Hand-over after the visit to the cell builder.

They build loading cells that machine-tool makers sell with their own machines. They need a six-axis industrial arm with a long reach, to lift parts through a narrow door and set them down behind. They will take 400 a year.

What they need:
- Payload of 10 kg, gripper included, at 2010 mm from the base's axis to the wrist centre. The load's centre may lie 100 mm in front of the tool face and 50 mm to the side.
- At least 180 deg/s on the first two axes, 200 on the third and 320 on the last three.
- Return to a taught point within 0.05 mm.
- At least 300 degrees of turn at the base.
- With the wrist straight, the last 700 mm must pass a round opening of 250 mm at any roll angle.
- A plinth top 450 mm square, with M20 anchors on a 330 mm square. Connections may overhang at the back.
- No more than 320 kg, lifted in on one crane hook.
- Tool face to ISO 9409-1-40-4-M6.
- Their cabinet holds the drives: 400 V three-phase, one cable, one size 24 B plug.
- Two 24 V signal outlets for the gripper, at the elbow or further out.
- Coolant mist and chips: IP54 overall, IP65 at the wrist.
- If power fails, every axis must hold its load. Positions must survive a year switched off.
- A fitter must be able to reset the zeros on site without measuring equipment.

We machine, turn, weld, form sheet and assemble in house. Our suppliers cover castings in all common metals, forgings, extrusions, mouldings, gears, rubber, heat treatment, coatings and electronics.

---

**What a stretched arm asks of the shoulder**

The worst case is the arm held out level with 10 kg. I estimate 5 kg for the tilting hand, 14 kg for the forearm with its wrist motors, 37 kg for the elbow and 53 kg for the lower arm. About axis 2 that makes 98 N × 2.01 m + 49 × 1.85 + 137 × 1.5 + 363 × 0.8 + 520 × 0.4, or about 990 N m.

A 3 kW motor of 9.5 N m through 145.6:1 at 80% gives 1,100 N m continuously, so the arm needs no balancer. A spring or gas balancer would relieve the motor, but it adds mass and another part to service. The 20 N m brake holds 20 × 145.6 = 2,900 N m.

**Dividing 2010 mm**

The shoulder stands 200 mm forward of axis 1 and the lower arm is 795 mm. The forearm is 1005 mm with a 145 mm offset, which is 1,015 mm straight across. Together they give 2010 mm.

Two equal links of about 905 mm would carry the heavy elbow 110 mm further out. That adds roughly 70 N m at the shoulder, most of the margin. The long forearm also suits the door.

A parallel linkage could keep motor 3 down at the shoulder, but it would restrict the elbow's 246 degrees of travel. I put each motor at or near its joint.

**A wrist that passes the door**

Motors 5 and 6 could sit at the elbow and drive through concentric shafts. That makes a slimmer wrist, but the shafts fill the forearm and twist over its length. I put two 200 W motors of 60 mm frame inside the wrist fork, facing opposite ways, each with a toothed belt. They cost 27 N × 0.85 m = 23 N m at the elbow.

The fork with its covers is 181 mm wide and, at its arms, 116 mm high. Its corners sweep less than 215 mm when it rolls.

Belt 6 runs round the pivot of axis 5 and turns a mitre pair inside the hand. Tilting therefore also turns motor 6, and the controller must cancel that.

**Six drives against their loads**

- Axis 1 has the same drive as axis 2 and carries no gravity load.
- Axis 3 needs 98 × 1.22 + 49 × 1.06 + 137 × 0.71 = 270 N m, plus a little for the elbow's own overhang. Its 1.5 kW motor and 126:1 reducer are rated at 410.
- Axes 4 and 5 see at most 98 × 0.21 + 49 × 0.05 = 23 N m, against 54 and 38.
- Axis 6 sees 98 × 0.05 = 5 N m, against 45.

Cycloidal reducers take the first three axes, where peaks reach 3,000 N m. Strain wave units suit the wrist because they are short, and a hollow one lets cables through axis 4.

Motor 4 stands beside its axis and drives through a 28:70 spur pair, which leaves the centre free. The pair's 0.2 mm of backlash on a 52.5 mm radius, divided by the reducer's 30, is 0.13 mrad. That moves the tool face 0.013 mm with the wrist bent square.

The tightest piece is the bearing of reducer 4, good for 580 N m. The stretched forearm puts about 200 N m on it at rest. A larger unit needs a larger root and elbow nose, so I keep this one and let the controller scale every move. Alone, the shoulder is then held to about 10 rad/s², an estimate to be tested. A stop on the brakes isn't scaled, so its moment has yet to be calculated.

**Iron up to the elbow, aluminium beyond**

At 400 a year, cored sand castings finished on a mill suit the hollow links. Welded links would need many fitted plates and stress relief. Base, turret, lower arm and elbow are ductile iron for stiffness. Walls of mostly 8 to 16 mm keep the mass down.

Forearm, fork and tilt housing are A356, used as cast. Where the forearm is 104 mm outside and 92 inside, the full 580 N m gives 580,000 × 52 / 2.23 million = 14 MPa, against roughly 50 in fatigue. Stiffness and casting set that wall, not strength.

The castings have 1.2 degrees of draft on most outer walls and 3 mm of stock on most machined faces. Piloted joints between links are centred by a spigot and clocked by a pin. Most of these are diamond pins, which do not fight the spigot.

**Turning 340 degrees with cables**

A hollow reducer would let the cables rise in the centre, but its motor needs an extra gear stage. I set motor 1 on the axis. The power and signal trunks lie as a rolling loop in the base drum, at radii of 162 and 133 mm. The loop's fold moves half as far as the turret. Its radius of 79 mm is 3.6 times the 22 mm trunk; moving cables usually need 7.5, so thinner ones or a wider fold must follow.

From a junction box on the turret, a conduit 34.5 mm across loops past the shoulder and elbow to a box behind axis 4. Four thin leads continue through a 25 mm tube and twist over the forearm's length.

**Stops and the folded position**

A lug on the turret meets a sleeved 25 mm pin at about 171 degrees. In a runaway the pin bends at about 25³/6 × 700 / 51 = 36 kN and is replaced. Its bending work must still be set against the stretched arm's energy. Axes 2 and 3 have polyurethane buffers backed by cast shoulders. Axes 4 to 6 have software limits only.

Folded down, the wrist comes close to the turret's hub. With the forearm rolled, axis 3 must end at 83 degrees, yet its buffer acts at 86.2. Only the controller guards that case, so zeros must be set before the arm is folded. This stays open until the buffer acts before the covers touch.

**Bought parts, assembly and service**

Motors with brakes and encoders, reducers, belts, mitre gears, bearings, seals and connectors are bought.

Reducers 1 and 2 go into the turret, and the turret is bolted to the base from below. Motors, lower arm and elbow follow. The wrist is built on a bench, then screwed on from inside the forearm by a long driver, before reducer 4 closes the root. The forearm is fastened to the elbow from behind, and the finished harness goes in late.

Belts are tensioned by sliding the motor plates under the wrist covers. Grease ports are closed by screw plugs. The encoder cells have their own hatch.

**Check against the brief**

- Payload and reach: met by calculation, 10 kg at 2010 mm. The shoulder has only about 10% in hand at rest, so link masses and the mean torque over a cycle must be checked.
- Speed: 206, 206, 238, 480, 412 and 356 deg/s, if motors 1 to 3 reach 5,000 rpm and the others 6,000. Their makers must confirm that. The limit on reducer 4 lengthens acceleration.
- Repeatability of 0.05 mm: to be tested.
- Base turn: 340 degrees, once the trunks' fold is mended.
- Door: met, under 215 mm across at any roll. The slim part is about 910 mm long.
- Plinth: met, with a foot 396 mm square and the anchors on 330. The connector box overhangs at the back.
- Mass: met. The planned figure is 275 kg. With 73 kg for the base and 105 for the turret, my link estimates add up to 287, so the first arm will be weighed. An M16 thread takes the lifting eye, good for 700 kg, with the arm folded to balance under it.
- Tool face: met, four M6 on a 40 mm circle.
- Cabinet connection: met, one size 24 B connector.
- Gripper outlets: met, two on the elbow box.
- IP54 and IP65: to be tested. The drum has drains and only an overlapping skirt, so the trunks inside must stand damp and the drum itself misses IP54. It needs seals at the skirt and at the deck's open cable slot, and drain valves, before release.
- Holding on power failure: met, with a brake on every motor. They hold 2,900, 1,000 and 110 N m where axes 2, 3 and 5 need 990, 270 and 23.
- Positions for a year: met by estimate. Two cells of 2.4 Ah at 0.2 mA last 24,000 hours.
- Zeros on site: met, with a 5 mm pin for axis 1 and a 4 mm pin for the others.
- 400 a year: sand castings, machining and bought drives suit it, but hours and suppliers' capacity aren't planned yet.

design.py (build123d, millimetres) builds the pieces and their assembly, and ends with product, the parts list, where each made piece names the folder of its shop programs. Its other words: bodies: what moves as one, the first standing still; joins: how the copies of a body hold; joints: a tree, each at 0 in the pose drawn; couples: gears, screws, belts and cables; cables: drawn only; order: each copy with the way it comes from, and how far; show: about six seconds of the product at work; stands: false if it is held, hung or bolted down; mounted: what a wall, door or bench holds; yearly: how many are made in a year; spec: the ratings, loads, sizes and flows of such a product; drives: what moves each axis; tools: tool points with their payload. Part 1 of 4:

FILE: design.py
"""Six-axis long-reach industrial arm: 10 kg at 2010 mm.

Links are drawn in the zero pose: forward is -x, the motors point to -y, the lower arm lies on the +y side.
"""
import functools
import math
from collections import namedtuple

from build123d import *


# ---------------------------------------------------------------- Skeleton
SHOULDER_X, SHOULDER_Z = -200, 500
LOWER_ARM, ELBOW_OFFSET, FOREARM, TOOL_FACE = 795, 145, 1005, 104
LEAN, TILT = 35, 35
RANGES = {1: (-170, 170), 2: (-100, 155), 3: (-160, 86), 4: (-200, 200), 5: (-135, 135), 6: (-360, 360)}

SHOULDER = Pos(SHOULDER_X, 0, SHOULDER_Z)
ARM = SHOULDER * Rot(0, LEAN, 0)
ELBOW = ARM * Pos(0, 0, LOWER_ARM)
ROLL = ELBOW * Pos(0, 0, ELBOW_OFFSET)
WRIST = ROLL * Pos(-FOREARM, 0, 0)
HAND = WRIST * Rot(0, -TILT, 0)

# ---------------------------------------------------------------- Shop standards
DRAFT = 1.2  # degrees on cast walls
STOCK = 3  # on cast faces that are machined
CLOSE_PLAY, PLAY, WIDE_PLAY = 0.02, 0.04, 0.1  # off a spigot, on its diameter: where it centres an input gear, in a bored seat, and in one too wide to bore
LEAD, O_LEAD = 0.5, 1  # lead-in chamfer: plain, and where an O-ring enters
SEAL_GRIP = 0.1  # a lip seal's rubber jacket over its bore, on the radius
PITCH = {3: 0.5, 4: 0.7, 5: 0.8, 6: 1, 8: 1.25, 10: 1.5, 12: 1.75, 16: 2}
CORE_HOLE = {3: 2.5, 4: 3.3, 5: 4.2, 6: 5, 8: 6.8, 10: 8.5, 12: 10.2, 16: 14}
FINE, PORT_THREAD = {10: 1, 12: 1, 16: 1.5}, 13  # pitches of plugs and sockets; a port is tapped so deep and no further
CLEAR = {3: 3.4, 4: 4.5, 5: 5.5, 6: 6.6, 8: 9, 10: 11}
HEAD = {3: 5.5, 4: 7, 5: 8.5, 6: 10, 8: 13, 10: 16}  # ISO 4762
SINK = {3: 6.5, 4: 8, 5: 10, 6: 11, 8: 15, 10: 18}
KEY = {3: 2.5, 4: 3, 5: 4, 6: 5, 8: 6, 10: 8}
FLAT_HEAD = 13.44  # ISO 10642 M6
DRILL_POINT = 140
EDGE_BREAK = 0.3  # on cut edges that a hand meets; small pieces are tumbled instead
LINK_DOWEL, JOINT_DOWEL, FLANGE_DOWEL, CAP_DOWEL = (10, 20), (5, 16), (4, 8), (3, 30)  # each clocks a piloted joint
DOWEL_PRESS = 0.025  # a diamond pin must not turn, so its shank is s6: tight in every H7 hole
MARK_W = 4  # at an axis's zero a setting pin of this size lies in the grooves on both sides of the joint

# A group of holes. The plane's z points out of the metal; "above" is how far metal may stand over the plane.
Holes = namedtuple("Holes", "kind plane spots d depth through above", defaults=(False, 0))
# The groove of a zero mark. It runs down from the plane's origin, and is open toward the plane's x.
Mark = namedtuple("Mark", "plane length")


def across_x(x, way=1, y=0, z=0):
    """A plane square to x that faces way; its x is the piece's z."""
    return Plane((x, y, z), x_dir=(0, 0, 1), z_dir=(way, 0, 0))


def across_y(y, way=1, x=0, z=0):
    """A plane square to y that faces way; its x is the piece's x."""
    return Plane((x, y, z), x_dir=(1, 0, 0), z_dir=(0, way, 0))


def across_z(z, way=1, x=0, y=0):
    return Plane((x, y, z), x_dir=(1, 0, 0), z_dir=(0, 0, way))


def back(plane, z=0):
    """The plane shifted by z and turned to face the other way."""
    return Plane(plane.offset(z).origin, x_dir=plane.x_dir, z_dir=-plane.z_dir)


def polar(r, angle):
    return r * math.cos(math.radians(angle)), r * math.sin(math.radians(angle))


def radial(axis, angle, r, z):
    """A plane that faces away from an axis (a plane's z), at an angle from that plane's x."""
    return Plane(axis.from_local_coords((*polar(r, angle), z)), x_dir=axis.z_dir, z_dir=axis.from_local_coords((*polar(1, angle), 0)) - axis.origin)


def ring(pcd, count, start=0):
    return [polar(pcd / 2, start + k * 360 / count) for k in range(count)]


def corners(a, b):
    return [(a, b), (-a, b), (-a, -b), (a, -b)]


def lean(height, draft=DRAFT):
    """How far a drafted wall of that height leans."""
    return height * math.tan(math.radians(draft))


def outline(points):
    """A face through points (x, y) or (x, y, corner radius)."""
    with BuildSketch(mode=Mode.PRIVATE) as sketch:
        Polygon(*[p[:2] for p in points], align=None)
        for p in points:
            if len(p) > 2 and p[2]:
                fillet(sketch.vertices().sort_by_distance((p[0], p[1], 0))[0], p[2])
    face = sketch.face()
    return face if face.normal_at().Z > 0 else -face


def oblong(x0, x1, y0, y1, r=0):
    return outline([(x0, y0, r), (x1, y0, r), (x1, y1, r), (x0, y1, r)])


def centred(a, b, r=0):
    return oblong(-a / 2, a / 2, -b / 2, b / 2, r)


def disc(d, x=0, y=0):
    return Face(Wire.make_circle(d / 2, Plane((x, y, 0))))


def slot(a, b, width):
    with BuildSketch(mode=Mode.PRIVATE) as sketch:
        SlotCenterPoint(((a[0] + b[0]) / 2, (a[1] + b[1]) / 2), b, width)
    return sketch.face()


def feature(solid, mode):
    """Adds to or cuts from the part being built; Mode.PRIVATE only returns the solid."""
    if mode != Mode.PRIVATE:
        add(solid, mode=mode)
    return solid


def turned(profile, plane=Plane.XY, mode=Mode.ADD):
    """Revolves points (r, z) or (r, z, corner radius) about the plane's z."""
    return feature(Solid.revolve(plane.location * Plane.XZ.location * outline(profile), 360, Axis(plane.origin, plane.z_dir)), mode)


def prism(face, z0, z1, plane=Plane.XY, mode=Mode.ADD, taper=0):
    """Extrudes a face from z0 to z1 along the plane's z; with taper it narrows toward z1."""
    face, way = plane.offset(z0).location * face, plane.z_dir * (z1 - z0)
    face = face if face.normal_at().dot(way) > 0 else -face
    return feature(Solid.extrude_taper(face, way, taper) if taper else Solid.extrude(face, way), mode)


def drafted(face, height, parting=Plane.XY):
    """Trims the part to an outline on the parting that narrows both ways."""
    upper, lower = (prism(face, 0, way * height, parting, Mode.PRIVATE, DRAFT) for way in (1, -1))
    add(upper.fuse(lower), mode=Mode.INTERSECT)


def rod(d, z0, z1, plane=Plane.XY, mode=Mode.ADD):
    return prism(disc(d), z0, z1, plane, mode)


def drill(*groups):
    """Cuts groups of holes: "drill", "ream", "flat" (counterbore or spot face), "cone" (countersink), "tap" and "port" (through, with a fine thread)."""
    for g in groups:
        r, top = g.d / 2, g.above
        if g.kind == "cone":
            profile = [(0, top), (r + top, top), (0, -r)]
        elif g.kind == "port" and g.depth > PORT_THREAD:
            core = (g.d - FINE[g.d]) / 2
            profile = [(0, top), (r, top), (r, -PORT_THREAD), (core, -PORT_THREAD), (core, -g.depth), (0, -g.depth)]
        elif g.through or g.kind == "flat":
            profile = [(0, top), (r, top), (r, -g.depth), (0, -g.depth)]
        else:
            core, floor = (CORE_HOLE[g.d] / 2, g.depth + 2 * PITCH[g.d]) if g.kind == "tap" else (r, g.depth)
            step = [(r, -g.depth), (core, -g.depth)] if g.kind == "tap" else []
            profile = [(0, top), (r, top), *step, (core, -floor), (0, -floor - core / math.tan(math.radians(DRILL_POINT / 2)))]
        tool = turned(profile, mode=Mode.PRIVATE)
        add([g.plane.location * Pos(x, y) * tool for x, y in g.spots], mode=Mode.SUBTRACT)


def sunk(plane, spots, m, sink, depth, above=0):
    """Clearance holes for cap screws whose heads sit sink under the plane."""
    return [Holes("drill", plane, spots, CLEAR[m], depth, True, above), Holes("flat", plane, spots, SINK[m], sink, False, above)]


def ports(plane, spots, wall, above=0):
    """Grease ports, M10 x 1."""
    return Holes("port", plane, spots, 10, wall, True, above)


def dowel_holes(plane, spots, dowel, kind="ream"):
    d, length = dowel
    return Holes(kind, plane, spots, d, length / 2 + 1)


def rim_mark(face, angle, r, length):
    """A zero mark in the rim of a round face."""
    return Mark(Plane(face.location * Rot(0, 0, angle) * Pos(r, 0, 0)), length)


def cut_marks(*marks):
    for m in marks:
        prism(slot((0, 0), (2 * MARK_W, 0), MARK_W), 1, -m.length, m.plane, Mode.SUBTRACT)


def seat(d, depth, floor, lead=LEAD):
    """Cuts a bore from its floor up along the plane's z, with a lead-in at its mouth."""
    r = d / 2
    turned([(0, 0), (r, 0), (r, depth - lead), (r + lead, depth), (0, depth)], floor, Mode.SUBTRACT)


def blend(part, radius, keep):
    """Fillets the edges that keep() picks."""
    fillet([e for e in part.edges() if keep(e)], radius)


def blended(boss, part, radius, keep=lambda at: True):
    """Adds a boss to the part being built, and fillets the seam round its foot as far as keep() says."""
    skin, own = boss.shell(), boss.edges()
    add(boss)
    blend(part.part, radius, lambda e: keep(e @ 0.5) and skin.distance_to(e @ 0.5) < 0.01 and all(o.distance_to(e @ 0.5) > 0.01 for o in own))


# ---------------------------------------------------------------- Standard parts
def hexagon(across_flats):
    return outline(ring(across_flats / math.cos(math.radians(30)), 6))


@functools.cache
def make_cap_screw(m, length):
    """ISO 4762."""
    r, head, tip = m / 2, HEAD[m] / 2, min(0.12 * m, 0.6)
    with BuildPart() as p:
        turned([(0, -length), (r - tip, -length), (r, tip - length), (r, 0), (head, 0), (head, 0.9 * m), (0.9 * head, m), (0, m)])
        prism(hexagon(KEY[m]), 0.45 * m, m, mode=Mode.SUBTRACT)
    return p.part


@functools.cache
def make_flat_screw(length):
    """ISO 10642 M6."""
    with BuildPart() as p:
        turned([(0, -length), (2.4, -length), (3, 0.6 - length), (3, 3 - FLAT_HEAD / 2), (FLAT_HEAD / 2, 0), (0, 0)])
        prism(hexagon(4), -2.2, 0, mode=Mode.SUBTRACT)
    return p.part


@functools.cache
def make_set_screw(m, length):
    """ISO 4026."""
    r, tip = m / 2, min(0.12 * m, 0.6)
    with BuildPart() as p:
        turned([(0, -length), (r - tip, -length), (r, tip - length), (r, 0), (0, 0)])
        prism(hexagon(r), -r, 0, mode=Mode.SUBTRACT)
    return p.part


@functools.cache
def make_o_ring(bore, cord=3):
    with BuildPart() as p:
        Torus((bore + cord) / 2, cord / 2)
    return p.part


@functools.cache
def make_lip_seal(bore, outside, width=7):
    """Rubber-jacketed radial lip seal, open toward +z."""
    r, R = bore / 2, outside / 2 + SEAL_GRIP
    with BuildPart() as p:
        turned([(r + 1.5, 0), (R, 0), (R, width), (R - 1.3, width), (R - 1.3, 1.5), (r + 2.5, 1.5), (r + 1.8, width - 1), (r + 0.6, width - 1), (r, width - 2)])
    return p.part


@functools.cache
def make_bearing_ring(bore, outside, width, outer, race=0):
    """With race, the row of balls goes with the inner ring."""
    r, R, gap = bore / 2, outside / 2, 0.05 * outer
    split = r + 0.16 * (outside - bore) + gap
    balls = [(split, 0.3 * width - gap), (split + race, 0.3 * width - gap), (split + race, 0.7 * width + gap), (split, 0.7 * width + gap)]
    with BuildPart() as p:
        turned([(R if outer else r, width), (R if outer else r, 0), (split, 0), *(balls if race else []), (split, width)])
    return p.part


@functools.cache
def make_dowel(d, length):
    """ISO 2338."""
    r, tip = d / 2, d / 10
    with BuildPart() as p:
        turned([(0, 0), (r - tip, 0), (r, tip), (r, length - tip), (r - tip, length), (0, length)])
    return p.part


@functools.cache
def make_diamond_pin(d, length):
    """Its head bears on two lands at +y and -y. Along x, toward the joint's axis, it gives 0.1 each way and leaves the centring to the pilot."""
    shank, head, tip, land, neck = (d + DOWEL_PRESS) / 2, (d - PLAY) / 2, d / 10, d / 5, length / 2 - LEAD
    waist = land / 2 + head * math.tan(math.radians(30))
    with BuildPart() as p:
        turned([(0, 0), (shank - tip, 0), (shank, tip), (shank, neck), (head, neck), (head, length - tip), (head - tip, length), (0, length)])
        for side in (1, -1):
            prism(outline([(side * x, y) for x, y in ((waist, 0), (land / 2, head), (d, head), (d, -head), (land / 2, -head))]), neck, length, mode=Mode.SUBTRACT)
    return p.part


PLAIN_WASHER_T, WASHER_T, LUG_T, LUG_L = 1.6, 0.6, 0.8, 18


@functools.cache
def make_washer():
    """ISO 7089 M6."""
    with BuildPart() as p:
        rod(12, 0, PLAIN_WASHER_T)
        rod(6.4, 0, PLAIN_WASHER_T, mode=Mode.SUBTRACT)
    return p.part


@functools.cache
def make_lock_washer():
    """DIN 6798 A for M5, pressed flat."""
    with BuildPart() as p:
        prism(outline([polar(r, 30 * k + a) for k in range(12) for r, a in ((4, 0), (5, 4), (5, 20), (4, 24))]), 0, WASHER_T)
        rod(5.3, 0, WASHER_T, mode=Mode.SUBTRACT)
    return p.part


@functools.cache
def make_earth_lug():
    """DIN 46234 ring terminal; the wire leaves along +x."""
    with BuildPart() as p:
        prism((disc(10) + oblong(0, 12, -2, 2)).face(), 0, LUG_T)
        rod(5, 10, LUG_L, across_x(0, z=2.6))
        rod(5.3, 0, LUG_T, mode=Mode.SUBTRACT)
    return p.part


# A buffer is struck on its face x = 0 and backed by a cast shoulder. Its screw only retains it, and lies under the reach of what strikes
Buffer = namedtuple("Buffer", "thick wide high screw")
SHOULDER_BUFFER, ELBOW_BUFFER, BUFFER_FOOT = Buffer(36, 36, 37, 8), Buffer(28, 28, 32, 4), 3


@functools.cache
def make_buffer(b):
    """Polyurethane block with a steel insert under the screw's head."""
    with BuildPart() as p:
        prism(oblong(0, b.thick, -b.wide / 2, b.wide / 2, 3), 0, b.high)
        blend(p.part, 2, lambda e: e.bounding_box().min.Z > b.high - 0.1)
        drill(*sunk(across_z(b.high), [(b.thick / 2, 0)], b.screw, b.high - BUFFER_FOOT, b.high))
    return p.part


def buffer_hole(stop, b, depth):
    return Holes("tap", stop, [(b.thick / 2, 0)], b.screw, depth)


def buffer_shoulder(stops, b, hub, radii, root):
    """The part of a ring round the hub that lies behind both buffers, from root under their seats up to their tops."""
    with BuildPart(mode=Mode.PRIVATE) as p:
        prism((disc(2 * radii[1]) - disc(2 * radii[0])).face(), 0, 200, hub)
        for stop in stops:
            prism(oblong(b.thick, 300, -200, 200), -root, b.high, stop, Mode.INTERSECT)
    return p.part


TRUNKS = [(22, 162), (17, 133)]  # power and signal trunk: diameter, radius from axis 1
GUIDE_SPRINGS = (28, 22)  # their steel sleeves between the two clamps
CLAMP_R, CLAMP_SPAN, CLAMP_W, CLAMP_H, CLAMP_NUT = 146, (122, 176), 30, 40, 12  # the screw's radius from axis 1, and those of the clamp's ends
CLAMP_EYE = CLAMP_H / 2


def make_trunk_clamp(tapped_foot):
    """Twin clamp with rubber inserts; its two halves are drawn as one"""
    with BuildPart() as p:
        prism(oblong(*(r - CLAMP_R for r in CLAMP_SPAN), -CLAMP_W / 2, CLAMP_W / 2, 2), 0, CLAMP_H)
        for d, r in TRUNKS:
            rod(d, -CLAMP_W, CLAMP_W, across_y(0, x=r - CLAMP_R, z=CLAMP_EYE), Mode.SUBTRACT)
        rod(6, 0, CLAMP_H, mode=Mode.SUBTRACT)
        rod(CLEAR[6], CLAMP_NUT * tapped_foot, CLAMP_H, mode=Mode.SUBTRACT)
    return p.part


def o_groove(r, z, inward=2.4):
    """Points of the groove for a 3 mm cord in a spigot, along rising z."""
    return [(r, z - 2.1), (r - inward, z - 2.1), (r - inward, z + 2.1), (r, z + 2.1)]


def keyed(d, width, top):
    """A shaft or bore with a parallel key toward +x."""
    return (disc(d) + oblong(0, top, -width / 2, width / 2)).face()


# ---------------------------------------------------------------- Servo motors: flange face at z = 0, shaft along +z, plugs toward +x
Servo = namedtuple("Servo", "frame flange stator brake length cap spigot pcd screw shaft reach key tip_thread")
SERVO_130 = Servo(130, 12, 135, 177, 227, 84, 110, 145, 8, 22, 55, 8, 6)
SERVO_100 = Servo(100, 10, 105, 165, 195, 78, 95, 115, 8, 19, 45, 6, 6)
SERVO_80 = Servo(80, 8, 90, 128, 154, 80, 70, 90, 6, 19, 35, 6, 6)
SERVO_60 = Servo(60, 7, 56, 86, 108, 44, 50, 70, 5, 14, 25, 5, 0)
# Plugs, power then encoder: place along y and z, height of the outlet, diameter, the outlet's direction and length
PLUGS = {
    130: [(0, -163, 126, 26, (0, -1, 0), 50), (26, -202, 62, 18, (1, 0, 0), 19)],
    100: [(11, -123, 79, 20, (0, 0, 1), 50), (-8, -180, 66, 20, (0, 0, 1), 55)],
    80: [(14, -64, 47, 13, (0, 0, -1), 12), (-4, -82, 47, 13, (0, 0, -1), 14)],
    60: [(8, -97, 25, 10, (1, 0, 0), 4), (-8, -97, 25, 10, (1, 0, 0), 4)],
}
BRAKE_NOTCH = 14  # the largest motor's flutes are so much wider in its brake


def flute(s):
    """How far from the axis the walls of a corner's flute stand."""
    return s.pcd / 8**0.5 - HEAD[s.screw] / 2 - 1


def servo_section(s):
    """The square frame with its corners fluted for the flange screws."""
    a, b = s.frame / 2, flute(s)
    quarter = [(a, b - 1.5), (a - 1.5, b), (b + 2, b), (b, b + 2), (b, a - 1.5), (b - 1.5, a)]
    return outline([(x * c - y * n, x * n + y * c) for c, n in ((1, 0), (0, 1), (-1, 0), (0, -1)) for x, y in quarter])


def octagon(width, corner, r=0):
    a, b = width / 2, width / 2 - corner
    return outline([(x, y, r) for x, y in ((a, b), (b, a), (-b, a), (-a, b), (-a, -b), (-b, -a), (b, -a), (a, -b))])


def add_plugs(s, z0, z1, floor):
    for y, z, high, d, way, length in PLUGS[s.frame]:
        if z0 < z < z1:
            prism(oblong(z - 0.55 * d, z + 0.55 * d, -y - 0.55 * d, -y + 0.55 * d, 2), floor - 1, floor + 2.5, across_x(0))
            rod(0.85 * d, floor, high, across_x(0, y=y, z=z))
            heel = -2 if way[0] else -d / 2
            turned([(0, heel), (d / 2 - 1, heel), (d / 2, heel + 1), (d / 2, length / 2), (0.45 * d, length / 2), (0.45 * d, length), (0, length)], Plane((high, y, z), z_dir=way))


@functools.cache
def make_stator(s):
    with BuildPart() as p:
        prism(octagon(s.frame, 0.055 * s.frame, 0.05 * s.frame), 0, -s.flange)
        prism(servo_section(s), -s.flange, -s.stator)
        rod(s.spigot - CLOSE_PLAY, 0, 3 + (s.frame > 100) * 2)
        rod(s.shaft + 6.1, 6, -s.stator, mode=Mode.SUBTRACT)
        rod(0.5 * s.frame + 1, -s.flange - 8, 8 - s.stator, mode=Mode.SUBTRACT)
        drill(Holes("drill", Plane.XY, ring(s.pcd, 4, 45), CLEAR[s.screw], s.flange, True))
        add_plugs(s, -s.stator, 0, s.frame / 2)
    return p.part


@functools.cache
def make_brake(s):
    with BuildPart() as p:
        prism(servo_section(s), -s.stator, -s.brake)
        if s is SERVO_130:
            for k in range(4):
                prism(Rot(0, 0, 90 * k) * oblong(flute(s), s.frame, -s.frame, BRAKE_NOTCH - flute(s)), -s.stator, -s.brake, mode=Mode.SUBTRACT)
        rod(s.shaft + 6.1, -s.stator, -s.brake, mode=Mode.SUBTRACT)
        rod(0.6 * s.frame + 1, -s.stator - 7.8, -s.stator - 12.2, mode=Mode.SUBTRACT)
        add_plugs(s, -s.brake, -s.stator, s.frame / 2)
    return p.part


@functools.cache
def make_encoder(s):
    with BuildPart() as p:
        if s.cap == s.frame:
            prism(servo_section(s), -s.brake, -s.length)
        else:
            prism(octagon(s.cap, max(0.15 * s.cap, s.cap - (s.pcd - HEAD[s.screw] - 2) / 2**0.5), 0.1 * s.cap), -s.brake, -s.length)
            blend(p.part, 2, lambda e: e.bounding_box().max.Z < 0.01 - s.length)
        rod(0.6 * s.cap, -s.brake, 5 - s.length, mode=Mode.SUBTRACT)
        add_plugs(s, -s.length, -s.brake, s.cap / 2)
    return p.part


@functools.cache
def make_rotor(s):
    """Shaft with its key, magnets, brake disc and code wheel."""
    r, core, plate, front = s.shaft / 2 + 3, s.frame / 4, 0.3 * s.frame, -s.flange - 8.2
    with BuildPart() as p:
        turned([(0, s.reach), (s.shaft / 2 - LEAD, s.reach), (s.shaft / 2 - 0.01, s.reach - LEAD), (s.shaft / 2 - 0.01, 6), (r, 6), (r, front), (core, front), (core, 8.2 - s.stator), (r, 8.2 - s.stator),
                (r, -s.stator - 8), (plate, -s.stator - 8), (plate, -s.stator - 12), (r, -s.stator - 12), (r, -s.brake), (4, -s.brake), (4, -s.brake - 8), (0.25 * s.cap, -s.brake - 8),
                (0.25 * s.cap, -s.brake - 10), (0, -s.brake - 10)])
        prism(oblong(0, s.shaft / 2 + 0.4 * s.key, 0.01 - s.key / 2, s.key / 2 - 0.01), 9, s.reach - 2)
        if s.tip_thread:
            rod(s.tip_thread, s.reach, s.reach - 18, mode=Mode.SUBTRACT)
    return p.part


def key_bore(s):
    return keyed(s.shaft, s.key, s.shaft / 2 + 0.4 * s.key + 0.3)


# ---------------------------------------------------------------- Cycloidal reducers: the case's seat at z = 0, the output toward +z
Cycloid = namedtuple("Cycloid", "rim spigot depth flange nose output face pcd count screw pattern o_ring servo motor shank pinion dowel_r")
CYCLOID_125 = Cycloid(221, 186, 38, 19, 30, 160, 42, 204, 16, 10, tuple(polar(r, a + g) for g in (30, 150, 270) for r, a in ((67, -18), (67, 0), (67, 18), (48, -13), (48, 13))), 66, SERVO_130, -123, 40, 26, 70)
CYCLOID_42 = Cycloid(159, 133, 22, 11, 18, 116, 41, 147, 16, 6, tuple(polar(46, a + g) for g in (30, 150, 270) for a in (-26, 0, 26)), 62, SERVO_100, -43, 30, 22, 48)
CASE_GROOVE = -8


def case_screws(c):
    return ring(c.pcd, c.count, 180 / c.count)


@functools.cache
def make_cycloid_case(c):
    s, r = (c.spigot - CLOSE_PLAY) / 2, c.output / 2 + 0.05
    with BuildPart() as p:
        turned([(r, -c.depth), (s - 1, -c.depth), (s, 1 - c.depth), *o_groove(s, CASE_GROOVE), (s, 0), (c.rim / 2, 0), (c.rim / 2, c.flange), (s - 1, c.flange), (s - 1, c.nose), (r, c.nose),
                (r, 10.1), (r + 3, 10.1), (r + 3, -14.1), (r, -14.1)])
        drill(Holes("drill", across_z(c.flange), case_screws(c), CLEAR[c.screw], c.flange, True))
    return p.part


@functools.cache
def make_cycloid_output(c):
    r, hole, g = (c.output - PLAY) / 2, c.pinion / 2 + 0.5, c.o_ring / 2 + 1.5
    with BuildPart() as p:
        turned([(c.shank / 2 + 1, 1 - c.depth), (r, 1 - c.depth), (r, -14), (r + 2.9, -14), (r + 2.9, 10), (r, 10), (r, c.face - 1), (r - 1, c.face),
                (g + 1.5, c.face), (g + 1.5, c.face - 2.4), (g - 2.7, c.face - 2.4), (g - 2.7, c.face), (hole, c.face), (hole, 6), (c.shank / 2 + 1, 6)])
        drill(Holes("flat", across_z(c.face), c.pattern, 10, 24), dowel_holes(across_z(c.face), [(0, c.dowel_r)], LINK_DOWEL, "flat"))
    return p.part


def input_screw_seat(c):
    """Where the screw that holds the input gear bears, along the reducer; and its length."""
    length = 90 if c is CYCLOID_125 else 25
    return c.motor + c.servo.reach - 13 + length, length


@functools.cache
def make_cycloid_input(c):
    """The input gear that comes with the reducer, keyed to the motor's shaft."""
    start, shoulder = c.motor + 6, min(c.motor + c.servo.reach + 10, 5)
    head = input_screw_seat(c)[0]
    with BuildPart() as p:
        turned([(3.3, start), (c.shank / 2, start), (c.shank / 2, shoulder - 2), (c.shank / 2 - 2, shoulder), (c.pinion / 2, shoulder), (c.pinion / 2, head + 6), (5.5, head + 6), (5.5, head), (3.3, head)])
        prism(key_bore(c.servo), start, c.motor + c.servo.reach + 0.5, mode=Mode.SUBTRACT)
    return p.part


def case_holes(c, face):
    return Holes("tap", face, case_screws(c), c.screw, 2 * c.screw + 4)


def output_dowel(c, face):
    """The dowel's hole in the link that faces a reducer's output."""
    return dowel_holes(face, [(0, -c.dowel_r)], LINK_DOWEL)


# ---------------------------------------------------------------- Motor flange of axes 1 and 2: its seat on the turret at z = 0
FLANGE_T, FLANGE_SPIGOT, FLANGE_PILOT, FLANGE_SEAL = 31, 12, 100, (40, 62, 8)
FLANGE_R, PILOT_R, SEAL_R = SERVO_130.spigot / 2, (FLANGE_PILOT - CLOSE_PLAY) / 2, FLANGE_SEAL[1] / 2
FLANGE_OUT = [(PILOT_R - 1, -FLANGE_SPIGOT), (PILOT_R, 1 - FLANGE_SPIGOT), *o_groove(PILOT_R, -6), (PILOT_R, 0)]
FLANGE_BORE = [(FLANGE_R + LEAD, FLANGE_T), (FLANGE_R, FLANGE_T - LEAD), (FLANGE_R, 24), (SEAL_R + LEAD, 24), (SEAL_R, 24 - LEAD), (SEAL_R, 6), (25, 6)]
FLANGE_HOLES = [Holes("drill", across_z(FLANGE_T), ring(SERVO_130.pcd, 4, 45), CLEAR[8], FLANGE_T, True)]


def flange_outline():
    return octagon(SERVO_130.frame, 8, 8)


@functools.cache
def make_motor_flange():
    with BuildPart() as p:
        prism(flange_outline(), 0, FLANGE_T)
        turned([(0, -FLANGE_SPIGOT), *FLANGE_OUT, (0, 0)])
        turned([(0, FLANGE_T), *FLANGE_BORE, (25, -20), (0, -20)], mode=Mode.SUBTRACT)
        drill(*FLANGE_HOLES)
    return p.part


# ---------------------------------------------------------------- Base
FOOT, FOOT_T, FOOT_PAD, FOOT_RELIEF = 396, 20, 120, 3.5
DRUM_R, DRUM_TOP, DRUM_WALL = 197, 216, 11
PEDESTAL_R, PEDESTAL_TOP, PEDESTAL_HOLLOW, PEDESTAL_UNDER = 110, 150, 94, 114
NECK_X, NECK_HALF, NECK_Z = 240, 76, (8, 145)
NECK_WINDOW = (53, 23, 86)  # half width, bottom, top
# The turret's lug meets a pin in the neck. In a runaway at full speed the pin bends, and is changed
STOP1_R, STOP_PIN_D, STOP_PIN_Z = 215, 25, (92, 204)
STOP_GROOVE_D, STOP_GROOVE_W, STOP_GROOVE_Z, STOP_SET_Y = 22, 9, 110, 30  # the pin slides in, and a set screw in this groove keeps it there
STOP_SLEEVE_D, STOP_SLEEVE_BORE = 38, 24
MARK1_ANGLE, MARK1_R, MARK1_Z, MARK1_PIN = -35, 203.5, (170, 182), 5  # at zero a setting pin passes this lug into the turret's skirt
ANCHOR, JACK = 165, (167, 131)
REDUCER1 = across_z(182, -1)
OUTPUT1 = back(REDUCER1, CYCLOID_125.face)
STOP1 = across_z(NECK_Z[1], x=STOP1_R)
NECK_FACE = across_x(NECK_X, z=sum(NECK_Z) / 2)
NECK_SCREWS = corners(46, 64)
GREASE_ANGLE, GREASE_R, PIPE_D, PIPE_L = 40, 107, 14, 97
GREASE_WAY = radial(Plane.XY, GREASE_ANGLE, GREASE_R, 124)  # to the middle of reducer 1, piped out through the drum
# The harness guard stands round a step of the pedestal, and the grease pipe pins it
GUARD_R, GUARD_T, GUARD_H, GUARD_STEP = 115.5, 3, 159, 34
GUARD_SEAM, GUARD_GAP = 20, 2  # degrees
GUARD_HOLE = Holes("drill", radial(Plane.XY, GREASE_ANGLE - GUARD_SEAM, GUARD_R + GUARD_T, GREASE_WAY.origin.Z - FOOT_T), [(0, 0)], PIPE_D + 1, GUARD_T + 1, True)
CLAMP_ANGLES, TRUNK_Z = (-42, -58), (42, 200)  # where base and turret hold the harness
BASE_CLAMP, TURRET_CLAMP = (Plane(Rot(0, 0, angle) * Pos(CLAMP_R, 0, z - CLAMP_EYE)) for angle, z in zip(CLAMP_ANGLES, TRUNK_Z))
BASE_HOLES = [
    Holes("drill", across_z(0, -1), corners(ANCHOR, ANCHOR), 22, FOOT_T, True),
    Holes("flat", across_z(FOOT_T), corners(ANCHOR, ANCHOR), 40, 2),  # for M20 washers, DIN 974
    Holes("ream", across_z(0, -1), corners(*JACK), 12, FOOT_T, True),
    Holes("tap", across_z(0, -1), corners(*JACK[::-1]), 12, FOOT_T, True),
    *sunk(across_z(PEDESTAL_UNDER, -1), CYCLOID_125.pattern, 10, 1.5, OUTPUT1.origin.Z - PEDESTAL_UNDER),
    Holes("drill", OUTPUT1, [(0, 0)], 10, OUTPUT1.origin.Z - GREASE_WAY.origin.Z + 4),
]
BASE_DOWEL = output_dowel(CYCLOID_125, OUTPUT1)
STOP1_HOLES = [Holes("ream", STOP1, [(0, 0)], STOP_PIN_D, NECK_Z[1] - STOP_PIN_Z[0] + 1), Holes("drill", STOP1, [(0, 0)], 8, NECK_Z[1] - NECK_WINDOW[2], True)]
STOP_SET_HOLES = [Holes("drill", across_y(NECK_HALF, x=STOP1_R, z=STOP_GROOVE_Z), [(0, 0)], CLEAR[8], NECK_HALF - STOP_SET_Y),
                  Holes("tap", across_y(STOP_SET_Y, x=STOP1_R, z=STOP_GROOVE_Z), [(0, 0)], 8, STOP_SET_Y - STOP_GROOVE_D / 2, True)]
MARK1_HOLE = Holes("ream", across_z(MARK1_Z[1]), [polar(MARK1_R, MARK1_ANGLE)], MARK1_PIN, MARK1_Z[1] - MARK1_Z[0], True)
GREASE_HOLES = [Holes("drill", GREASE_WAY.offset(DRUM_R - GREASE_R), [(0, 0)], PIPE_D + 0.5, 20, True), Holes("drill", GREASE_WAY, [(0, 0)], 9, GREASE_R - 2, above=1), ports(GREASE_WAY, [(0, 0)], 20, 1)]
BASE_CLAMP_HOLE = Holes("tap", BASE_CLAMP, [(0, 0)], 6, 12)
BASE_DRAINS = Holes("drill", across_z(FOOT_T), ring(290, 8, 22.5), 8, FOOT_T, True)
NECK_HOLES = Holes("tap", NECK_FACE, NECK_SCREWS, 6, 14)


def neck_window():
    half, low, high = NECK_WINDOW
    return oblong(low, high, -half, half, 7)


def base_casting(window=True):
    with BuildPart() as p:
        prism(oblong(-FOOT / 2, FOOT / 2, -FOOT / 2, FOOT / 2, 5), FOOT_T, FOOT_RELIEF, taper=DRAFT)
        near = FOOT / 2 - FOOT_PAD
        for sx, sy in corners(1, 1):
            prism(oblong(sx * near, sx * FOOT / 2, sy * near, sy * FOOT / 2, 5), FOOT_T, -STOCK, taper=DRAFT)
        turned([(0, FOOT_T), (DRUM_R, FOOT_T), (DRUM_R - lean(DRUM_TOP - FOOT_T), DRUM_TOP), (0, DRUM_TOP)])
        neck = oblong(150, NECK_X + STOCK + lean(NECK_Z[1]), -NECK_HALF - 1, NECK_HALF + 1, 4)
        prism(neck, FOOT_T, NECK_Z[1], taper=DRAFT)
        prism(neck, FOOT_T, NECK_Z[0], taper=DRAFT)
        prism(slot(polar(DRUM_R - 5, MARK1_ANGLE), polar(MARK1_R, MARK1_ANGLE), 13), *MARK1_Z)
        # the well for the harness, round the pedestal that carries reducer 1
        well, top = DRUM_R - lean(DRUM_TOP - FOOT_T) - DRUM_WALL, PEDESTAL_TOP + STOCK
        turned([(0, top - 10), (76, top - 10, 3), (77, top), (PEDESTAL_R - 4, top, 4), (PEDESTAL_R, GUARD_STEP, 2), (GUARD_R - 1, GUARD_STEP, 2), (GUARD_R - 0.5, FOOT_T),
                (well - 3.6, FOOT_T, 5), (well, DRUM_TOP), (well, DRUM_TOP + 1), (0, DRUM_TOP + 1)], mode=Mode.SUBTRACT)
        turned([(0, -10), (PEDESTAL_HOLLOW + 2, -10), (PEDESTAL_HOLLOW - 2, PEDESTAL_UNDER, 10), (0, PEDESTAL_UNDER)], mode=Mode.SUBTRACT)
        prism(disc(29), FOOT_T - 1 - BASE_CLAMP.origin.Z, 0, BASE_CLAMP, taper=2)
        if window:
            prism(neck_window(), 160, NECK_X + 10, across_x(0), Mode.SUBTRACT)
    return p.part


def make_base():
    with BuildPart() as p:
        add(base_casting())
        prism(oblong(-FOOT, FOOT, -FOOT, FOOT), 0, -10, mode=Mode.SUBTRACT)
        prism(oblong(-80, 80, -90, 90), 0, 10, NECK_FACE, Mode.SUBTRACT)
        rod(2 * PEDESTAL_R + 4, PEDESTAL_TOP, PEDESTAL_TOP + 10, mode=Mode.SUBTRACT)
        seat(CYCLOID_125.output, 10, OUTPUT1)
        drill(*BASE_HOLES, BASE_DOWEL, *STOP1_HOLES, *STOP_SET_HOLES, MARK1_HOLE, *GREASE_HOLES, BASE_CLAMP_HOLE, BASE_DRAINS, NECK_HOLES)
    return p.part


STOP_PIN_R = (STOP_PIN_D - CLOSE_PLAY) / 2
STOP_GROOVE = [(r, STOP_GROOVE_Z + side * STOP_GROOVE_W / 2) for r, side in ((STOP_PIN_R, -1), (STOP_GROOVE_D / 2, -1), (STOP_GROOVE_D / 2, 1), (STOP_PIN_R, 1))]
STOP_PIN = [(STOP_PIN_R - 1, STOP_PIN_Z[0]), (STOP_PIN_R, STOP_PIN_Z[0] + 2), *STOP_GROOVE, (STOP_PIN_R, STOP_PIN_Z[1] - 1), (STOP_PIN_R - 1, STOP_PIN_Z[1])]
PULLER_HOLE = Holes("tap", across_z(STOP_PIN_Z[1]), [(0, 0)], 10, 14)


def make_stop_pin():
    return turned_piece([(0, STOP_PIN_Z[0]), *STOP_PIN, (0, STOP_PIN_Z[1])], PULLER_HOLE)


def make_base_buffer():
    """Polyurethane sleeve, stretched over the stop pin."""
    high = STOP_PIN_Z[1] - NECK_Z[1]
    return turned_piece([(STOP_SLEEVE_BORE / 2, 0), (STOP_SLEEVE_D / 2, 0), (STOP_SLEEVE_D / 2, high, 2), (STOP_SLEEVE_BORE / 2, high)])


def make_grease_pipe():
    """Extension piece, M10 x 1 male to female."""
    with BuildPart() as p:
        turned([(0, -8), (5, -8), (5, 2.5), (PIPE_D / 2, 2.5), (PIPE_D / 2, PIPE_L - 8), (0, PIPE_L - 8)])
        prism(hexagon(PIPE_D), PIPE_L - 8, PIPE_L)
        rod(5, -8, PIPE_L, mode=Mode.SUBTRACT)
        rod(10, PIPE_L - 10, PIPE_L, mode=Mode.SUBTRACT)
    return p.part


def make_harness_guard():
    """Keeps the rolling loop off the pedestal and the turning rim of reducer 1"""
    with BuildPart() as p:
        prism((disc(2 * (GUARD_R + GUARD_T)) - disc(2 * GUARD_R)).face(), 0, GUARD_H)
        prism(outline([(0, 0), polar(2 * GUARD_R, -GUARD_GAP / 2), polar(2 * GUARD_R, GUARD_GAP / 2)]), 0, GUARD_H, mode=Mode.SUBTRACT)
        drill(GUARD_HOLE)
    return p.part


# ---------------------------------------------------------------- Connector box: its face on the base's neck at x = 0
BOX_L, BOX_HALF, BOX_HIGH, BOX_WALL, BOX_FLOOR = 81, 130, (NECK_Z[1] - NECK_Z[0]) / 2, 6, 8
GASKET_T, GASKET_SET, PLATE_T = 1, 0.85, 4  # gaskets as cut, and as screwed down
BOX = Pos(NECK_FACE.offset(GASKET_SET).origin)
BOX_SCREWS = [(z, y) for z in (-61, 61) for y in (-122, 0, 122)]
BOARD_SIZE, BOARD_T, BOARD_Y, BOARD_X, BOARD_SCREWS = (90, 44), 1.6, 96, 50, corners(40, 17)
BOARD, BOARD_PLUG, BOARD_PLUG_PITCH = across_x(BOARD_X, y=BOARD_Y), (39, 0), 2.5  # JST XH
CELLS, HOLDER_PEGS = [(19.5, 9), (19.5, -9)], [(-2.75, -6), (-49.25, 6)]  # AA holders: their plus pin, and their pegs from it
EARTH_X = 18
BOX_EARTH = across_x(EARTH_X, y=-BOARD_Y, z=30)
PARTITION_Y, PARTITION_X = 51, 72  # keeps fingers in the cells' bay away from the socket
# The finished harness goes in with its insert through a window in the floor, which a split frame with two grommets then shuts
ENTRY = across_x(0, -1, z=sum(NECK_WINDOW[1:]) / 2 - NECK_FACE.origin.Z)
ENTRY_WINDOW, ENTRY_FRAME, ENTRY_SCREWS = (40, 70), (58, 98, 17), corners(16, 41.5)
TRUNK_ENTRY_Y, TRUNK_HOLES = (-15, 16), (28, 23)
ENTRY_TAPS = Holes("tap", ENTRY, ENTRY_SCREWS, 5, BOX_FLOOR, True)
BOX_HOLES = [
    *sunk(across_x(BOX_FLOOR), NECK_SCREWS, 6, 1.5, BOX_FLOOR),
    Holes("tap", across_x(BOX_L), BOX_SCREWS, 5, 13),
    Holes("flat", BOARD, BOARD_SCREWS, 12, 0, above=3),
    Holes("tap", BOARD, BOARD_SCREWS, 3, 8),
    Holes("flat", BOX_EARTH, [(0, 0)], 15, 0, above=3),
    Holes("tap", BOX_EARTH, [(0, 0)], 5, 11),
]
SOCKET_AT, SOCKET_CUT, SOCKET_SCREWS = (-27, 50), (36, 112), corners(16, 65)  # on the plate; size 24 B


def box_outline(inset=0, r=4):
    return oblong(inset - BOX_HIGH, BOX_HIGH - inset, inset - BOX_HALF, BOX_HALF - inset, r)


def box_casting():
    rear = across_x(0)
    with BuildPart() as p:
        prism(box_outline(), BOX_L + STOCK, -STOCK, rear, taper=DRAFT)
        prism(box_outline(BOX_WALL, 6), BOX_L + STOCK, BOX_FLOOR, rear, Mode.SUBTRACT, 1.5)
        blend(p.part, 3, lambda e: abs(e.bounding_box().max.X - BOX_FLOOR) < 0.01)
        for z, y in BOX_SCREWS:
            prism(disc(13.5, z, y), BOX_FLOOR - 1, BOX_L + STOCK, rear, taper=1)
        prism(oblong(-BOX_HIGH, BOX_HIGH, -PARTITION_Y - 3.5, -PARTITION_Y + 3.5), BOX_FLOOR - 1, PARTITION_X, rear, taper=1)
        prism(box_outline(), BOX_L + STOCK, -STOCK, rear, Mode.INTERSECT, DRAFT)
        for z, y in BOARD_SCREWS:
            prism(disc(12, z, y), BOX_FLOOR - BOARD_X - 1, 2, BOARD, taper=DRAFT)
        prism(disc(14.5), BOX_FLOOR - EARTH_X - 1, 2, BOX_EARTH, taper=3)
    return p.part


def make_connector_box():
    with BuildPart() as p:
        add(box_casting())
        prism(box_outline(-10), 0, -10, across_x(0), Mode.SUBTRACT)
        prism(box_outline(-10), 0, 10, across_x(BOX_L), Mode.SUBTRACT)
        prism(centred(*ENTRY_WINDOW, 6.5), 1, -BOX_FLOOR - 1, ENTRY, Mode.SUBTRACT)
        drill(*BOX_HOLES, ENTRY_TAPS)
    return p.part


def make_entry_frame():
    """Its two halves are drawn as one"""
    a, b, thick = ENTRY_FRAME
    return sheet_piece(centred(a, b, 6), thick, *discs(CLEAR[5], ENTRY_SCREWS), *(disc(d, 0, y) for d, y in zip(TRUNK_HOLES, TRUNK_ENTRY_Y)))


def make_entry_gasket():
    return sheet_piece(centred(*ENTRY_FRAME[:2], 6), GASKET_T, centred(*ENTRY_WINDOW, 6.5), *discs(CLEAR[5], ENTRY_SCREWS))


def make_neck_gasket():
    window = Pos(-NECK_FACE.origin.Z, 0) * neck_window()
    return sheet_piece(centred(2 * BOX_HIGH - 5, 2 * NECK_HALF - 6, 4), GASKET_T, window, *discs(CLEAR[6], NECK_SCREWS))


def sheet_piece(outer, thickness, *cutouts):
    with BuildPart() as p:
        prism(outer, 0, thickness)
        for face in cutouts:
            prism(face, 0, thickness, mode=Mode.SUBTRACT)
    return p.part


def discs(d, spots):
    return [disc(d, x, y) for x, y in spots]


def make_box_gasket():
    return sheet_piece(box_outline(), GASKET_T, octagon_oblong(BOX_HIGH - 14, BOX_HALF - 7, 10), *discs(CLEAR[5], BOX_SCREWS))


def octagon_oblong(a, b, corner):
    return outline([(a, b - corner), (a - corner, b), (corner - a, b), (-a, b - corner), (-a, corner - b), (corner - a, -b), (a - corner, -b), (a, corner - b)])


SOCKET_TAPS = Holes("tap", across_z(PLATE_T, x=SOCKET_AT[0], y=SOCKET_AT[1]), SOCKET_SCREWS, 4, PLATE_T, True)
# The cells are changed through a hatch of their own
HATCH, HATCH_CUT, HATCH_SIZE, HATCH_T, HATCH_SCREWS = across_z(PLATE_T, y=-92), (80, 52), (110, 70), 2, corners(48, 22)
HATCH_TAPS = Holes("tap", HATCH, HATCH_SCREWS, 4, PLATE_T, True)


def plate_blank():
    return sheet_piece(box_outline(), PLATE_T, Pos(*SOCKET_AT) * centred(*SOCKET_CUT, 3), Pos(0, HATCH.origin.Y) * centred(*HATCH_CUT, 5), *discs(CLEAR[5], BOX_SCREWS))


def make_connector_plate():
    with BuildPart() as p:
        add(plate_blank())
        drill(SOCKET_TAPS, HATCH_TAPS)
    return p.part


def make_battery_cover():
    return sheet_piece(centred(*HATCH_SIZE, 6), HATCH_T, *discs(CLEAR[4], HATCH_SCREWS))


def make_battery_gasket():
    return sheet_piece(centred(*HATCH_SIZE, 6), GASKET_T, centred(*HATCH_CUT, 5), *discs(CLEAR[4], HATCH_SCREWS))


def make_base_socket():
    """Heavy rectangular connector, size 24 B: bulkhead housing, insert and locking lever."""
    with BuildPart() as p:
        prism(oblong(-22, 22, -70, 70, 4), 0, 4)
        prism(oblong(-17, 17, -55, 55, 3), -18, 0)
        prism(oblong(-15, 15, -60, 60, 3), 4, 59)
        prism(oblong(-12, 12, -55, 55, 2), 44, 59, mode=Mode.SUBTRACT)
        lever = outline([(-28, 26), (-25, 26), (-25, 35), (25, 35), (25, 26), (28, 26), (28, 42, 4), (-28, 42, 4)])
        for side in (1, -1):
            prism(lever, 56, 61, Plane((0, 0, 0), x_dir=(-side, 0, 0), z_dir=(0, side, 0)))
        drill(Holes("drill", across_z(4), SOCKET_SCREWS, CLEAR[4], 4, True))
    return p.part


def make_socket_gasket():
    return sheet_piece(oblong(-22, 22, -70, 70, 4), GASKET_T, centred(*SOCKET_CUT, 3), *discs(CLEAR[4], SOCKET_SCREWS))


def make_battery_board():
    a, b = BOARD_SIZE
    return sheet_piece(oblong(-a / 2, a / 2, -b / 2, b / 2), BOARD_T, *discs(3.2, BOARD_SCREWS), *discs(2.6, [(x + u, y + v) for x, y in CELLS for u, v in HOLDER_PEGS]))


# ---------------------------------------------------------------- Turret
SKIRT_R, SKIRT_WALL, SKIRT_Z, DECK_Z, DECK_UNDER = 209, 11, 206, 243, 224
RING_R, RING_BORE, BOSS_R = (106, 101.5), 90, 118
HUB2_R, HUB2_Y, HUB2_RECESS, HUB2_FLOOR = 120, (-33, 100), 108, -19
CHEEK_WALL, CHEEK_BACK, CHEEK_END = 15, 60, 62
REDUCER2 = across_y(70, x=SHOULDER_X, z=SHOULDER_Z)
MOTOR_SEAT, MOTOR_WALL, GREASE_ROOM = CYCLOID_125.motor + FLANGE_T, 24, 87  # along a reducer
# The cheek starts as the skirt's circle and sweeps forward to the shoulder: angle on the circle, and the point that it reaches
CHEEK_PLAN = [(-64, (93, -190)), (-73, (62, -201)), (-90, (0, -210)), (-112, (-120, -200)), (-134, (-213, -160)), (-155, (-274, -97)), (-171, (-299, -35)), (-184, (-305, 15)), (-196.6, (-306, 60))]
CHEEK_SWEEP = [(206, 0), (243, 0.07), (295, 0.27), (360, 0.56), (405, 0.78), (450, 1)]  # height, share of the sweep
CHEEK_TOP = [(-36, 302), (-125, 337), (-196, 369), (-252, 399), (-290, 426), (-320, 453)]
RING_TOP = [(-110, 500), (-37, 423), (3, 372), (44, 333), (110, 292)]
PAD_X, PAD_Y, PAD_Z, PAD_W, PAD_ROOT, PAD_DRAFT = 45, -218.5, (236, 286), 26, -196, 2
HUB2_RIB, HUB2_MARK = (23, 59, 1, 127), (25, 37, 82, 148)  # from the hub's axis: x from and to, y from, top
LUG1_R, LUG1_W, LUG1_Z = 232, 26, (188, 304)
NOTCH_F, NOTCH_U, NOTCH_Y = 72, (101, 158), 146
STOP2_Y, STOP2_U, STOP2_RADII, OVERRUN = 108, 136, (150, 208), 1.5
POSTS, POST_Z = [(128, -138), (188, -66), (213, 28)], 301  # carry the cover
HARNESS_SLOT, CURB = (120, 180, -32, -10), 5  # radii and angles; its curb keeps what runs off the deck out of the well
BLOCK_AT = Plane(Rot(0, 0, 30) * Pos(160, 75, DECK_Z + 2))  # the junction box, behind the ring wall
BLOCK_SCREWS = [(x, y) for x in (-30, 0) for y in (-22, 40)]
DECK_EARTH = across_z(DECK_Z + 2, x=-22, y=178)
# An M16 eyebolt here stands over the centre of mass, with axis 2 at 10 and axis 3 at 80 degrees
EYE, EYE_SEAT = across_z(SHOULDER_Z + 123, x=SHOULDER_X + 41, y=19), 38
HUB2_PORTS = [(17, -80), (78, 10)]


def stop2(side):
    """The seat of the buffer that the lower arm's front (1) or rear (-1) notch meets."""
    angle = RANGES[2][side > 0] + side * OVERRUN
    return Plane(SHOULDER * Rot(0, -angle, 0) * Plane((-side * NOTCH_F, STOP2_Y, STOP2_U), x_dir=(-side, 0, 0), z_dir=(0, 1, 0)).location)


def mark2(x, y, z, way):
    """The zero mark of axis 2, on turret or lower arm, whose axis lies at x and z."""
    x0, x1, low, top = HUB2_MARK
    return Mark(Plane((x + (x0 + x1) / 2, y, z + top - 1.5), x_dir=(0, 0, 1), z_dir=(0, way, 0)), HUB2_Y[1] - low - 0.5)


STOP2, TURRET_MARK = [stop2(1), stop2(-1)], mark2(SHOULDER_X, HUB2_Y[1] - 1, SHOULDER_Z, 1)
FILL2 = radial(REDUCER2, -151, HUB2_R - 0.3, -60)
PORT_BOSS = 8  # round the lower port in the hub's recess

TURRET_PORTS = [ports(back(r, MOTOR_SEAT + 3 - high), [spot], MOTOR_WALL - 3 + high) for r, spot, high in ((REDUCER1, (0, -78), 0), (REDUCER2, HUB2_PORTS[1], 0), (REDUCER2, HUB2_PORTS[0], PORT_BOSS))]
PORT_SINK = TURRET_PORTS[2]._replace(kind="cone", d=16)
TURRET_CLAMP_HOLE = Holes("drill", TURRET_CLAMP.offset(DECK_Z - TURRET_CLAMP.origin.Z), [(0, 0)], CLEAR[6], DECK_Z - TRUNK_Z[1] - CLAMP_EYE, True)
CUP_DRAIN = Holes("drill", radial(Plane.XY, -80, RING_R[0], REDUCER1.origin.Z - MOTOR_SEAT + 1.5), [(0, 0)], 8, RING_R[0] - RING_BORE + 1, True)  # of the room round motor 1
SKIRT_DRAINS = Holes("drill", across_z(DECK_Z), [polar(MARK1_R, a) for a in (15, 128)], 5.5, DECK_Z - SKIRT_Z, True)  # of the deck, outside the drum
SKIRT_MARK_HOLE = Holes("ream", across_z(SKIRT_Z, -1), [polar(MARK1_R, -MARK1_ANGLE)], MARK1_PIN, 10)
TURRET_HOLES = [
    *[case_holes(CYCLOID_125, r) for r in (REDUCER1, REDUCER2)],
    *[Holes("tap", back(r, MOTOR_SEAT), ring(SERVO_130.pcd, 4, 45), 8, 14) for r in (REDUCER1, REDUCER2)],
    *[buffer_hole(stop, SHOULDER_BUFFER, 16) for stop in STOP2],
    Holes("flat", EYE, [(0, 0)], EYE_SEAT, 0, above=4),
    Holes("tap", EYE, [(0, 0)], 16, 29),
    Holes("flat", across_z(POST_Z), POSTS, 26, 0, above=4),
    Holes("tap", across_z(POST_Z), POSTS, 6, 15),
    Holes("tap", BLOCK_AT, BLOCK_SCREWS, 5, 12),
    Holes("tap", DECK_EARTH, [(0, 0)], 5, 11),
]
PAD_HOLES = Holes("tap", across_y(PAD_Y, -1), [(x, z) for x in (-PAD_X, PAD_X) for z in PAD_Z], 8, 12)
FILL2_HOLES = [ports(FILL2, [(0, 0)], 36, 1), Holes("cone", FILL2, [(0, 0)], 16, 0, above=1)]
DECK_PADS = [(BLOCK_AT, (-42, 38, -68, -14)), (BLOCK_AT, (-42, 8, 32, 48)), (DECK_EARTH, (-8, 8, -8, 8))]


def cheek(inset, back_y, end_x):
    sections = []
    for z, share in CHEEK_SWEEP:
        points = []
        for angle, top in CHEEK_PLAN:
            foot = Vector(*polar(SKIRT_R + 1.5, angle), z)
            p = foot + (Vector(*top, z) - foot) * share
            points.append(p - Vector(*polar(inset, angle), 0) * (1 + 0.1 * share))
        a, b = points[0], points[-1]
        ends = [b, Vector(b.X, back_y, z), Vector(end_x, back_y, z), Vector(end_x, a.Y, z), a]
        sections.append(Wire([Edge.make_spline(points, parameters=[-angle for angle, _ in CHEEK_PLAN]), *(Edge.make_line(u, v) for u, v in zip(ends, ends[1:]))]))
    return Solid.make_loft(sections)


def above(points, end):
    """All that lies over a curve (x, z), across the whole turret."""
    curve = Edge.make_spline([(x, -300, z) for x, z in points])
    rim = [points[-1], (points[-1][0], 700), (end, 700), (end, points[0][1]), points[0]]
    lines = [Edge.make_line((a[0], -300, a[1]), (b[0], -300, b[1])) for a, b in zip(rim, rim[1:])]
    return Solid.extrude(Face(Wire([curve, *lines])), (0, 600, 0))


def arc_slot(r0, r1, a0, a1):
    with BuildSketch(mode=Mode.PRIVATE) as sketch:
        SlotArc(Edge.make_circle((r0 + r1) / 2, start_angle=a0, end_angle=a1), r1 - r0)
    return sketch.face()


def flange_pad():
    return octagon(SERVO_130.frame + 2, 9, 8)


def side_pad(x, inset=0):
    return slot((x, PAD_Z[0] - 1), (x, PAD_Z[1] + 1), PAD_W + 2 - 2 * inset)


@functools.cache
def turret_casting():
    c, hub = CYCLOID_125, across_y(0, x=SHOULDER_X, z=SHOULDER_Z)
    pads = [prism(side_pad(x), -PAD_ROOT, STOCK - PAD_Y, Plane.XZ, Mode.PRIVATE, PAD_DRAFT) for x in (-PAD_X, PAD_X)]
    lug = (slot((-SKIRT_R + 1, 0), (LUG1_W / 2 - LUG1_R - 4, 0), LUG1_W) & oblong(-300, -DRUM_R - 3, -50, 50)).face()
    with BuildPart() as wall:
        add(cheek(0, 90, 110))
        for pad in pads:
            blended(pad, wall, 4)
        blended(prism(lug, SKIRT_Z, LUG1_Z[1] + 8, mode=Mode.PRIVATE), wall, 5, lambda at: at.Z > SKIRT_Z + 1)
        add(cheek(CHEEK_WALL, 120, 130) & Solid.make_box(900, 900, 300, Plane((-450, -450, DECK_UNDER + 5))), mode=Mode.SUBTRACT)
        add(above(CHEEK_TOP, 200), mode=Mode.SUBTRACT)
        prism(outline([(CHEEK_END - 8, -300), (200, -300), (200, 200), (-400, 200), (-400, CHEEK_BACK - 4), (CHEEK_END - 8, CHEEK_BACK - 4)]), 100, 600, mode=Mode.SUBTRACT)
        fillet(wall.edges().sort_by(SortBy.LENGTH)[-2:], 2)  # a sharp upper edge would not fill
    with BuildPart() as collar:
        turned([(0, DECK_UNDER + 2), (RING_R[0], DECK_UNDER + 2), (RING_R[1], 480), (0, 480)])
        add(above(RING_TOP, -200), mode=Mode.SUBTRACT)
    with BuildPart() as p:
        rim = SKIRT_R - lean(DECK_Z - DECK_UNDER)
        turned([(0, SKIRT_Z), (rim, SKIRT_Z), (SKIRT_R, DECK_UNDER), (rim, DECK_Z), (0, DECK_Z)])
        add(wall.part)
        add(collar.part)
        turned([(0, HUB2_Y[0]), (HUB2_R - 0.7, HUB2_Y[0], 2.5), (HUB2_R, 0), (HUB2_R - 3, HUB2_Y[1] + STOCK), (0, HUB2_Y[1] + STOCK)], hub)
        # back wall, and the bridge between hub and ring wall
        prism(outline([(-195, DECK_Z - 2), (-70, DECK_Z - 2), (-70, 460), (-270, 460), (-268, 400), (-213, 285)]), -33, -55, Plane.XZ)
        prism(outline([(-135, 402), (-108, 414, 14), (-80, 396), (-60, 396), (-60, 452), (-100, 490)]), 31, -50, Plane.XZ)
        for (x0, x1, y, top), r in ((HUB2_RIB, 17), (HUB2_MARK, 2)):
            prism(outline([(x0, y, r), (x1, y, r), (x1, HUB2_Y[1] - 1, 2), (x0, HUB2_Y[1] - 1, 2)]), 100, top, across_z(SHOULDER_Z, x=SHOULDER_X), taper=1)
        # the buffers' ledges and their shoulder, which a rib leads down to the deck
        b, root = SHOULDER_BUFFER, STOP2_Y - 50
        add(buffer_shoulder(STOP2, b, hub, STOP2_RADII, root))
        for stop in STOP2:
            prism(oblong(0, b.thick + 6, -b.wide / 2 - 1, b.wide / 2 + 1, 3), 2 - root, 0, stop)
        prism(oblong(-140, -120, DECK_Z - 2, 320), root - STOP2_Y - 2, 2 - STOP2_Y, Plane.XZ)
        add(pads)
        prism(lug, LUG1_Z[0], DECK_Z)
        turned([(0, SKIRT_Z - 1), (SKIRT_R - SKIRT_WALL, SKIRT_Z - 1), (rim - SKIRT_WALL, DECK_UNDER, 3), (0, DECK_UNDER)], mode=Mode.SUBTRACT)
        rod(STOP_PIN_D + 1, SKIRT_Z - 1, DECK_Z + 1, across_z(0, x=STOP1_R), Mode.SUBTRACT)  # lets the stop pin be drawn
        turned([(0, STOCK), (BOSS_R - 1, STOCK), (BOSS_R, -45), (0, -45)], REDUCER1)
        prism(disc(26), DECK_UNDER + 1 - TURRET_CLAMP.origin.Z, CLAMP_H, TURRET_CLAMP, taper=2)
        for x, y in POSTS:
            prism(disc(24, x, y), DECK_Z - 8, POST_Z + STOCK, taper=1.5)
        for plane, size in DECK_PADS:
            prism(oblong(*size, 4), -3, STOCK, plane)
        r0, r1, *angles = HARNESS_SLOT
        prism(arc_slot(r0 - CURB, r1 + CURB, *angles), DECK_Z - 1, DECK_Z + CURB)
        prism(arc_slot(*HARNESS_SLOT), DECK_UNDER - 1, DECK_Z + CURB, mode=Mode.SUBTRACT)
        # the rooms of both motors and both reducers
        prism(disc(2 * RING_BORE), MOTOR_SEAT + 3, -400, REDUCER1, Mode.SUBTRACT, -1)
        turned([(0, HUB2_FLOOR), (HUB2_RECESS - 2, HUB2_FLOOR, 4), (HUB2_RECESS, HUB2_Y[0] - 0.5), (0, HUB2_Y[0] - 0.5)], hub, Mode.SUBTRACT)
        x, z = HUB2_PORTS[0]
        prism(slot((x, z - 1), (x, 8 - HUB2_RECESS), 24), -1, PORT_BOSS, back(REDUCER2, MOTOR_SEAT + 3), taper=1)
        bore, s = FLANGE_PILOT / 2 - STOCK, c.spigot / 2 - STOCK
        for r in (REDUCER1, REDUCER2):
            prism(flange_pad(), MOTOR_SEAT + 5, MOTOR_SEAT - STOCK, r)
            turned([(0, MOTOR_SEAT - 9), (bore, MOTOR_SEAT - 9), (bore, MOTOR_SEAT + MOTOR_WALL), (GREASE_ROOM, MOTOR_SEAT + MOTOR_WALL, 3), (GREASE_ROOM + 1, -c.depth - 2 + STOCK), (s, -c.depth - 2 + STOCK),
                    (s, STOCK), (c.rim / 2 - 2, STOCK), (c.rim / 2 - 2, 40), (0, 40)], r, Mode.SUBTRACT)
    return p.part


def make_turret():
    c = CYCLOID_125
    with BuildPart() as p:
        add(turret_casting())
        rod(2 * BOSS_R + 4, 0, 10, REDUCER1, Mode.SUBTRACT)
        rod(2 * HUB2_R, HUB2_Y[1] - 70, 40, REDUCER2, Mode.SUBTRACT)
        rod(c.rim + 2, 0, 40, REDUCER2, Mode.SUBTRACT)
        for r in (REDUCER1, REDUCER2):
            seat(c.spigot, c.depth + 2, r.offset(-c.depth - 2), O_LEAD)
            prism(octagon(SERVO_130.frame + 3, 9, 8), MOTOR_SEAT, MOTOR_SEAT - 5, r, Mode.SUBTRACT)
            seat(FLANGE_PILOT, MOTOR_WALL + 1, back(r, MOTOR_SEAT + MOTOR_WALL + 1), O_LEAD)
        for plane, (x0, x1, y0, y1) in DECK_PADS:
            prism(oblong(x0 - 1, x1 + 1, y0 - 1, y1 + 1), 0, 5, plane, Mode.SUBTRACT)
        prism(oblong(-70, 70, 210, 310), -PAD_Y, 10 - PAD_Y, Plane.XZ, Mode.SUBTRACT)
        drill(*TURRET_HOLES, SKIRT_MARK_HOLE, CUP_DRAIN, SKIRT_DRAINS, TURRET_CLAMP_HOLE, *TURRET_PORTS, PORT_SINK, PAD_HOLES, *FILL2_HOLES)
        cut_marks(TURRET_MARK)
    return p.part


# ---------------------------------------------------------------- Cover over the turret's harness
COVER_R, COVER_Z, COVER_SIDE, COVER_WALL = (233, 246), (233, 311), -194, 6
COVER_NOTCH = [(53, -78, 6), (53, -15, 3), (160, -15)]  # round the junction box, from its middle
COVER_PLAN = [(64, -260), (64, -166, 4), (82, -150, 6), (90, -104, 6), (109, -96, 4), (109, 59), *[(*tuple(BLOCK_AT.from_local_coords((x, y)))[:2], *r) for x, y, *r in COVER_NOTCH], (300, -260)]
COVER_APRON, COVER_APRON_Z = [(60, COVER_SIDE + 3), (70, COVER_SIDE + 3), (70, -169, 3), (87, -153, 10), (96, -105), (96, -90), (60, -90)], 275  # hangs from the near part of its inner edge
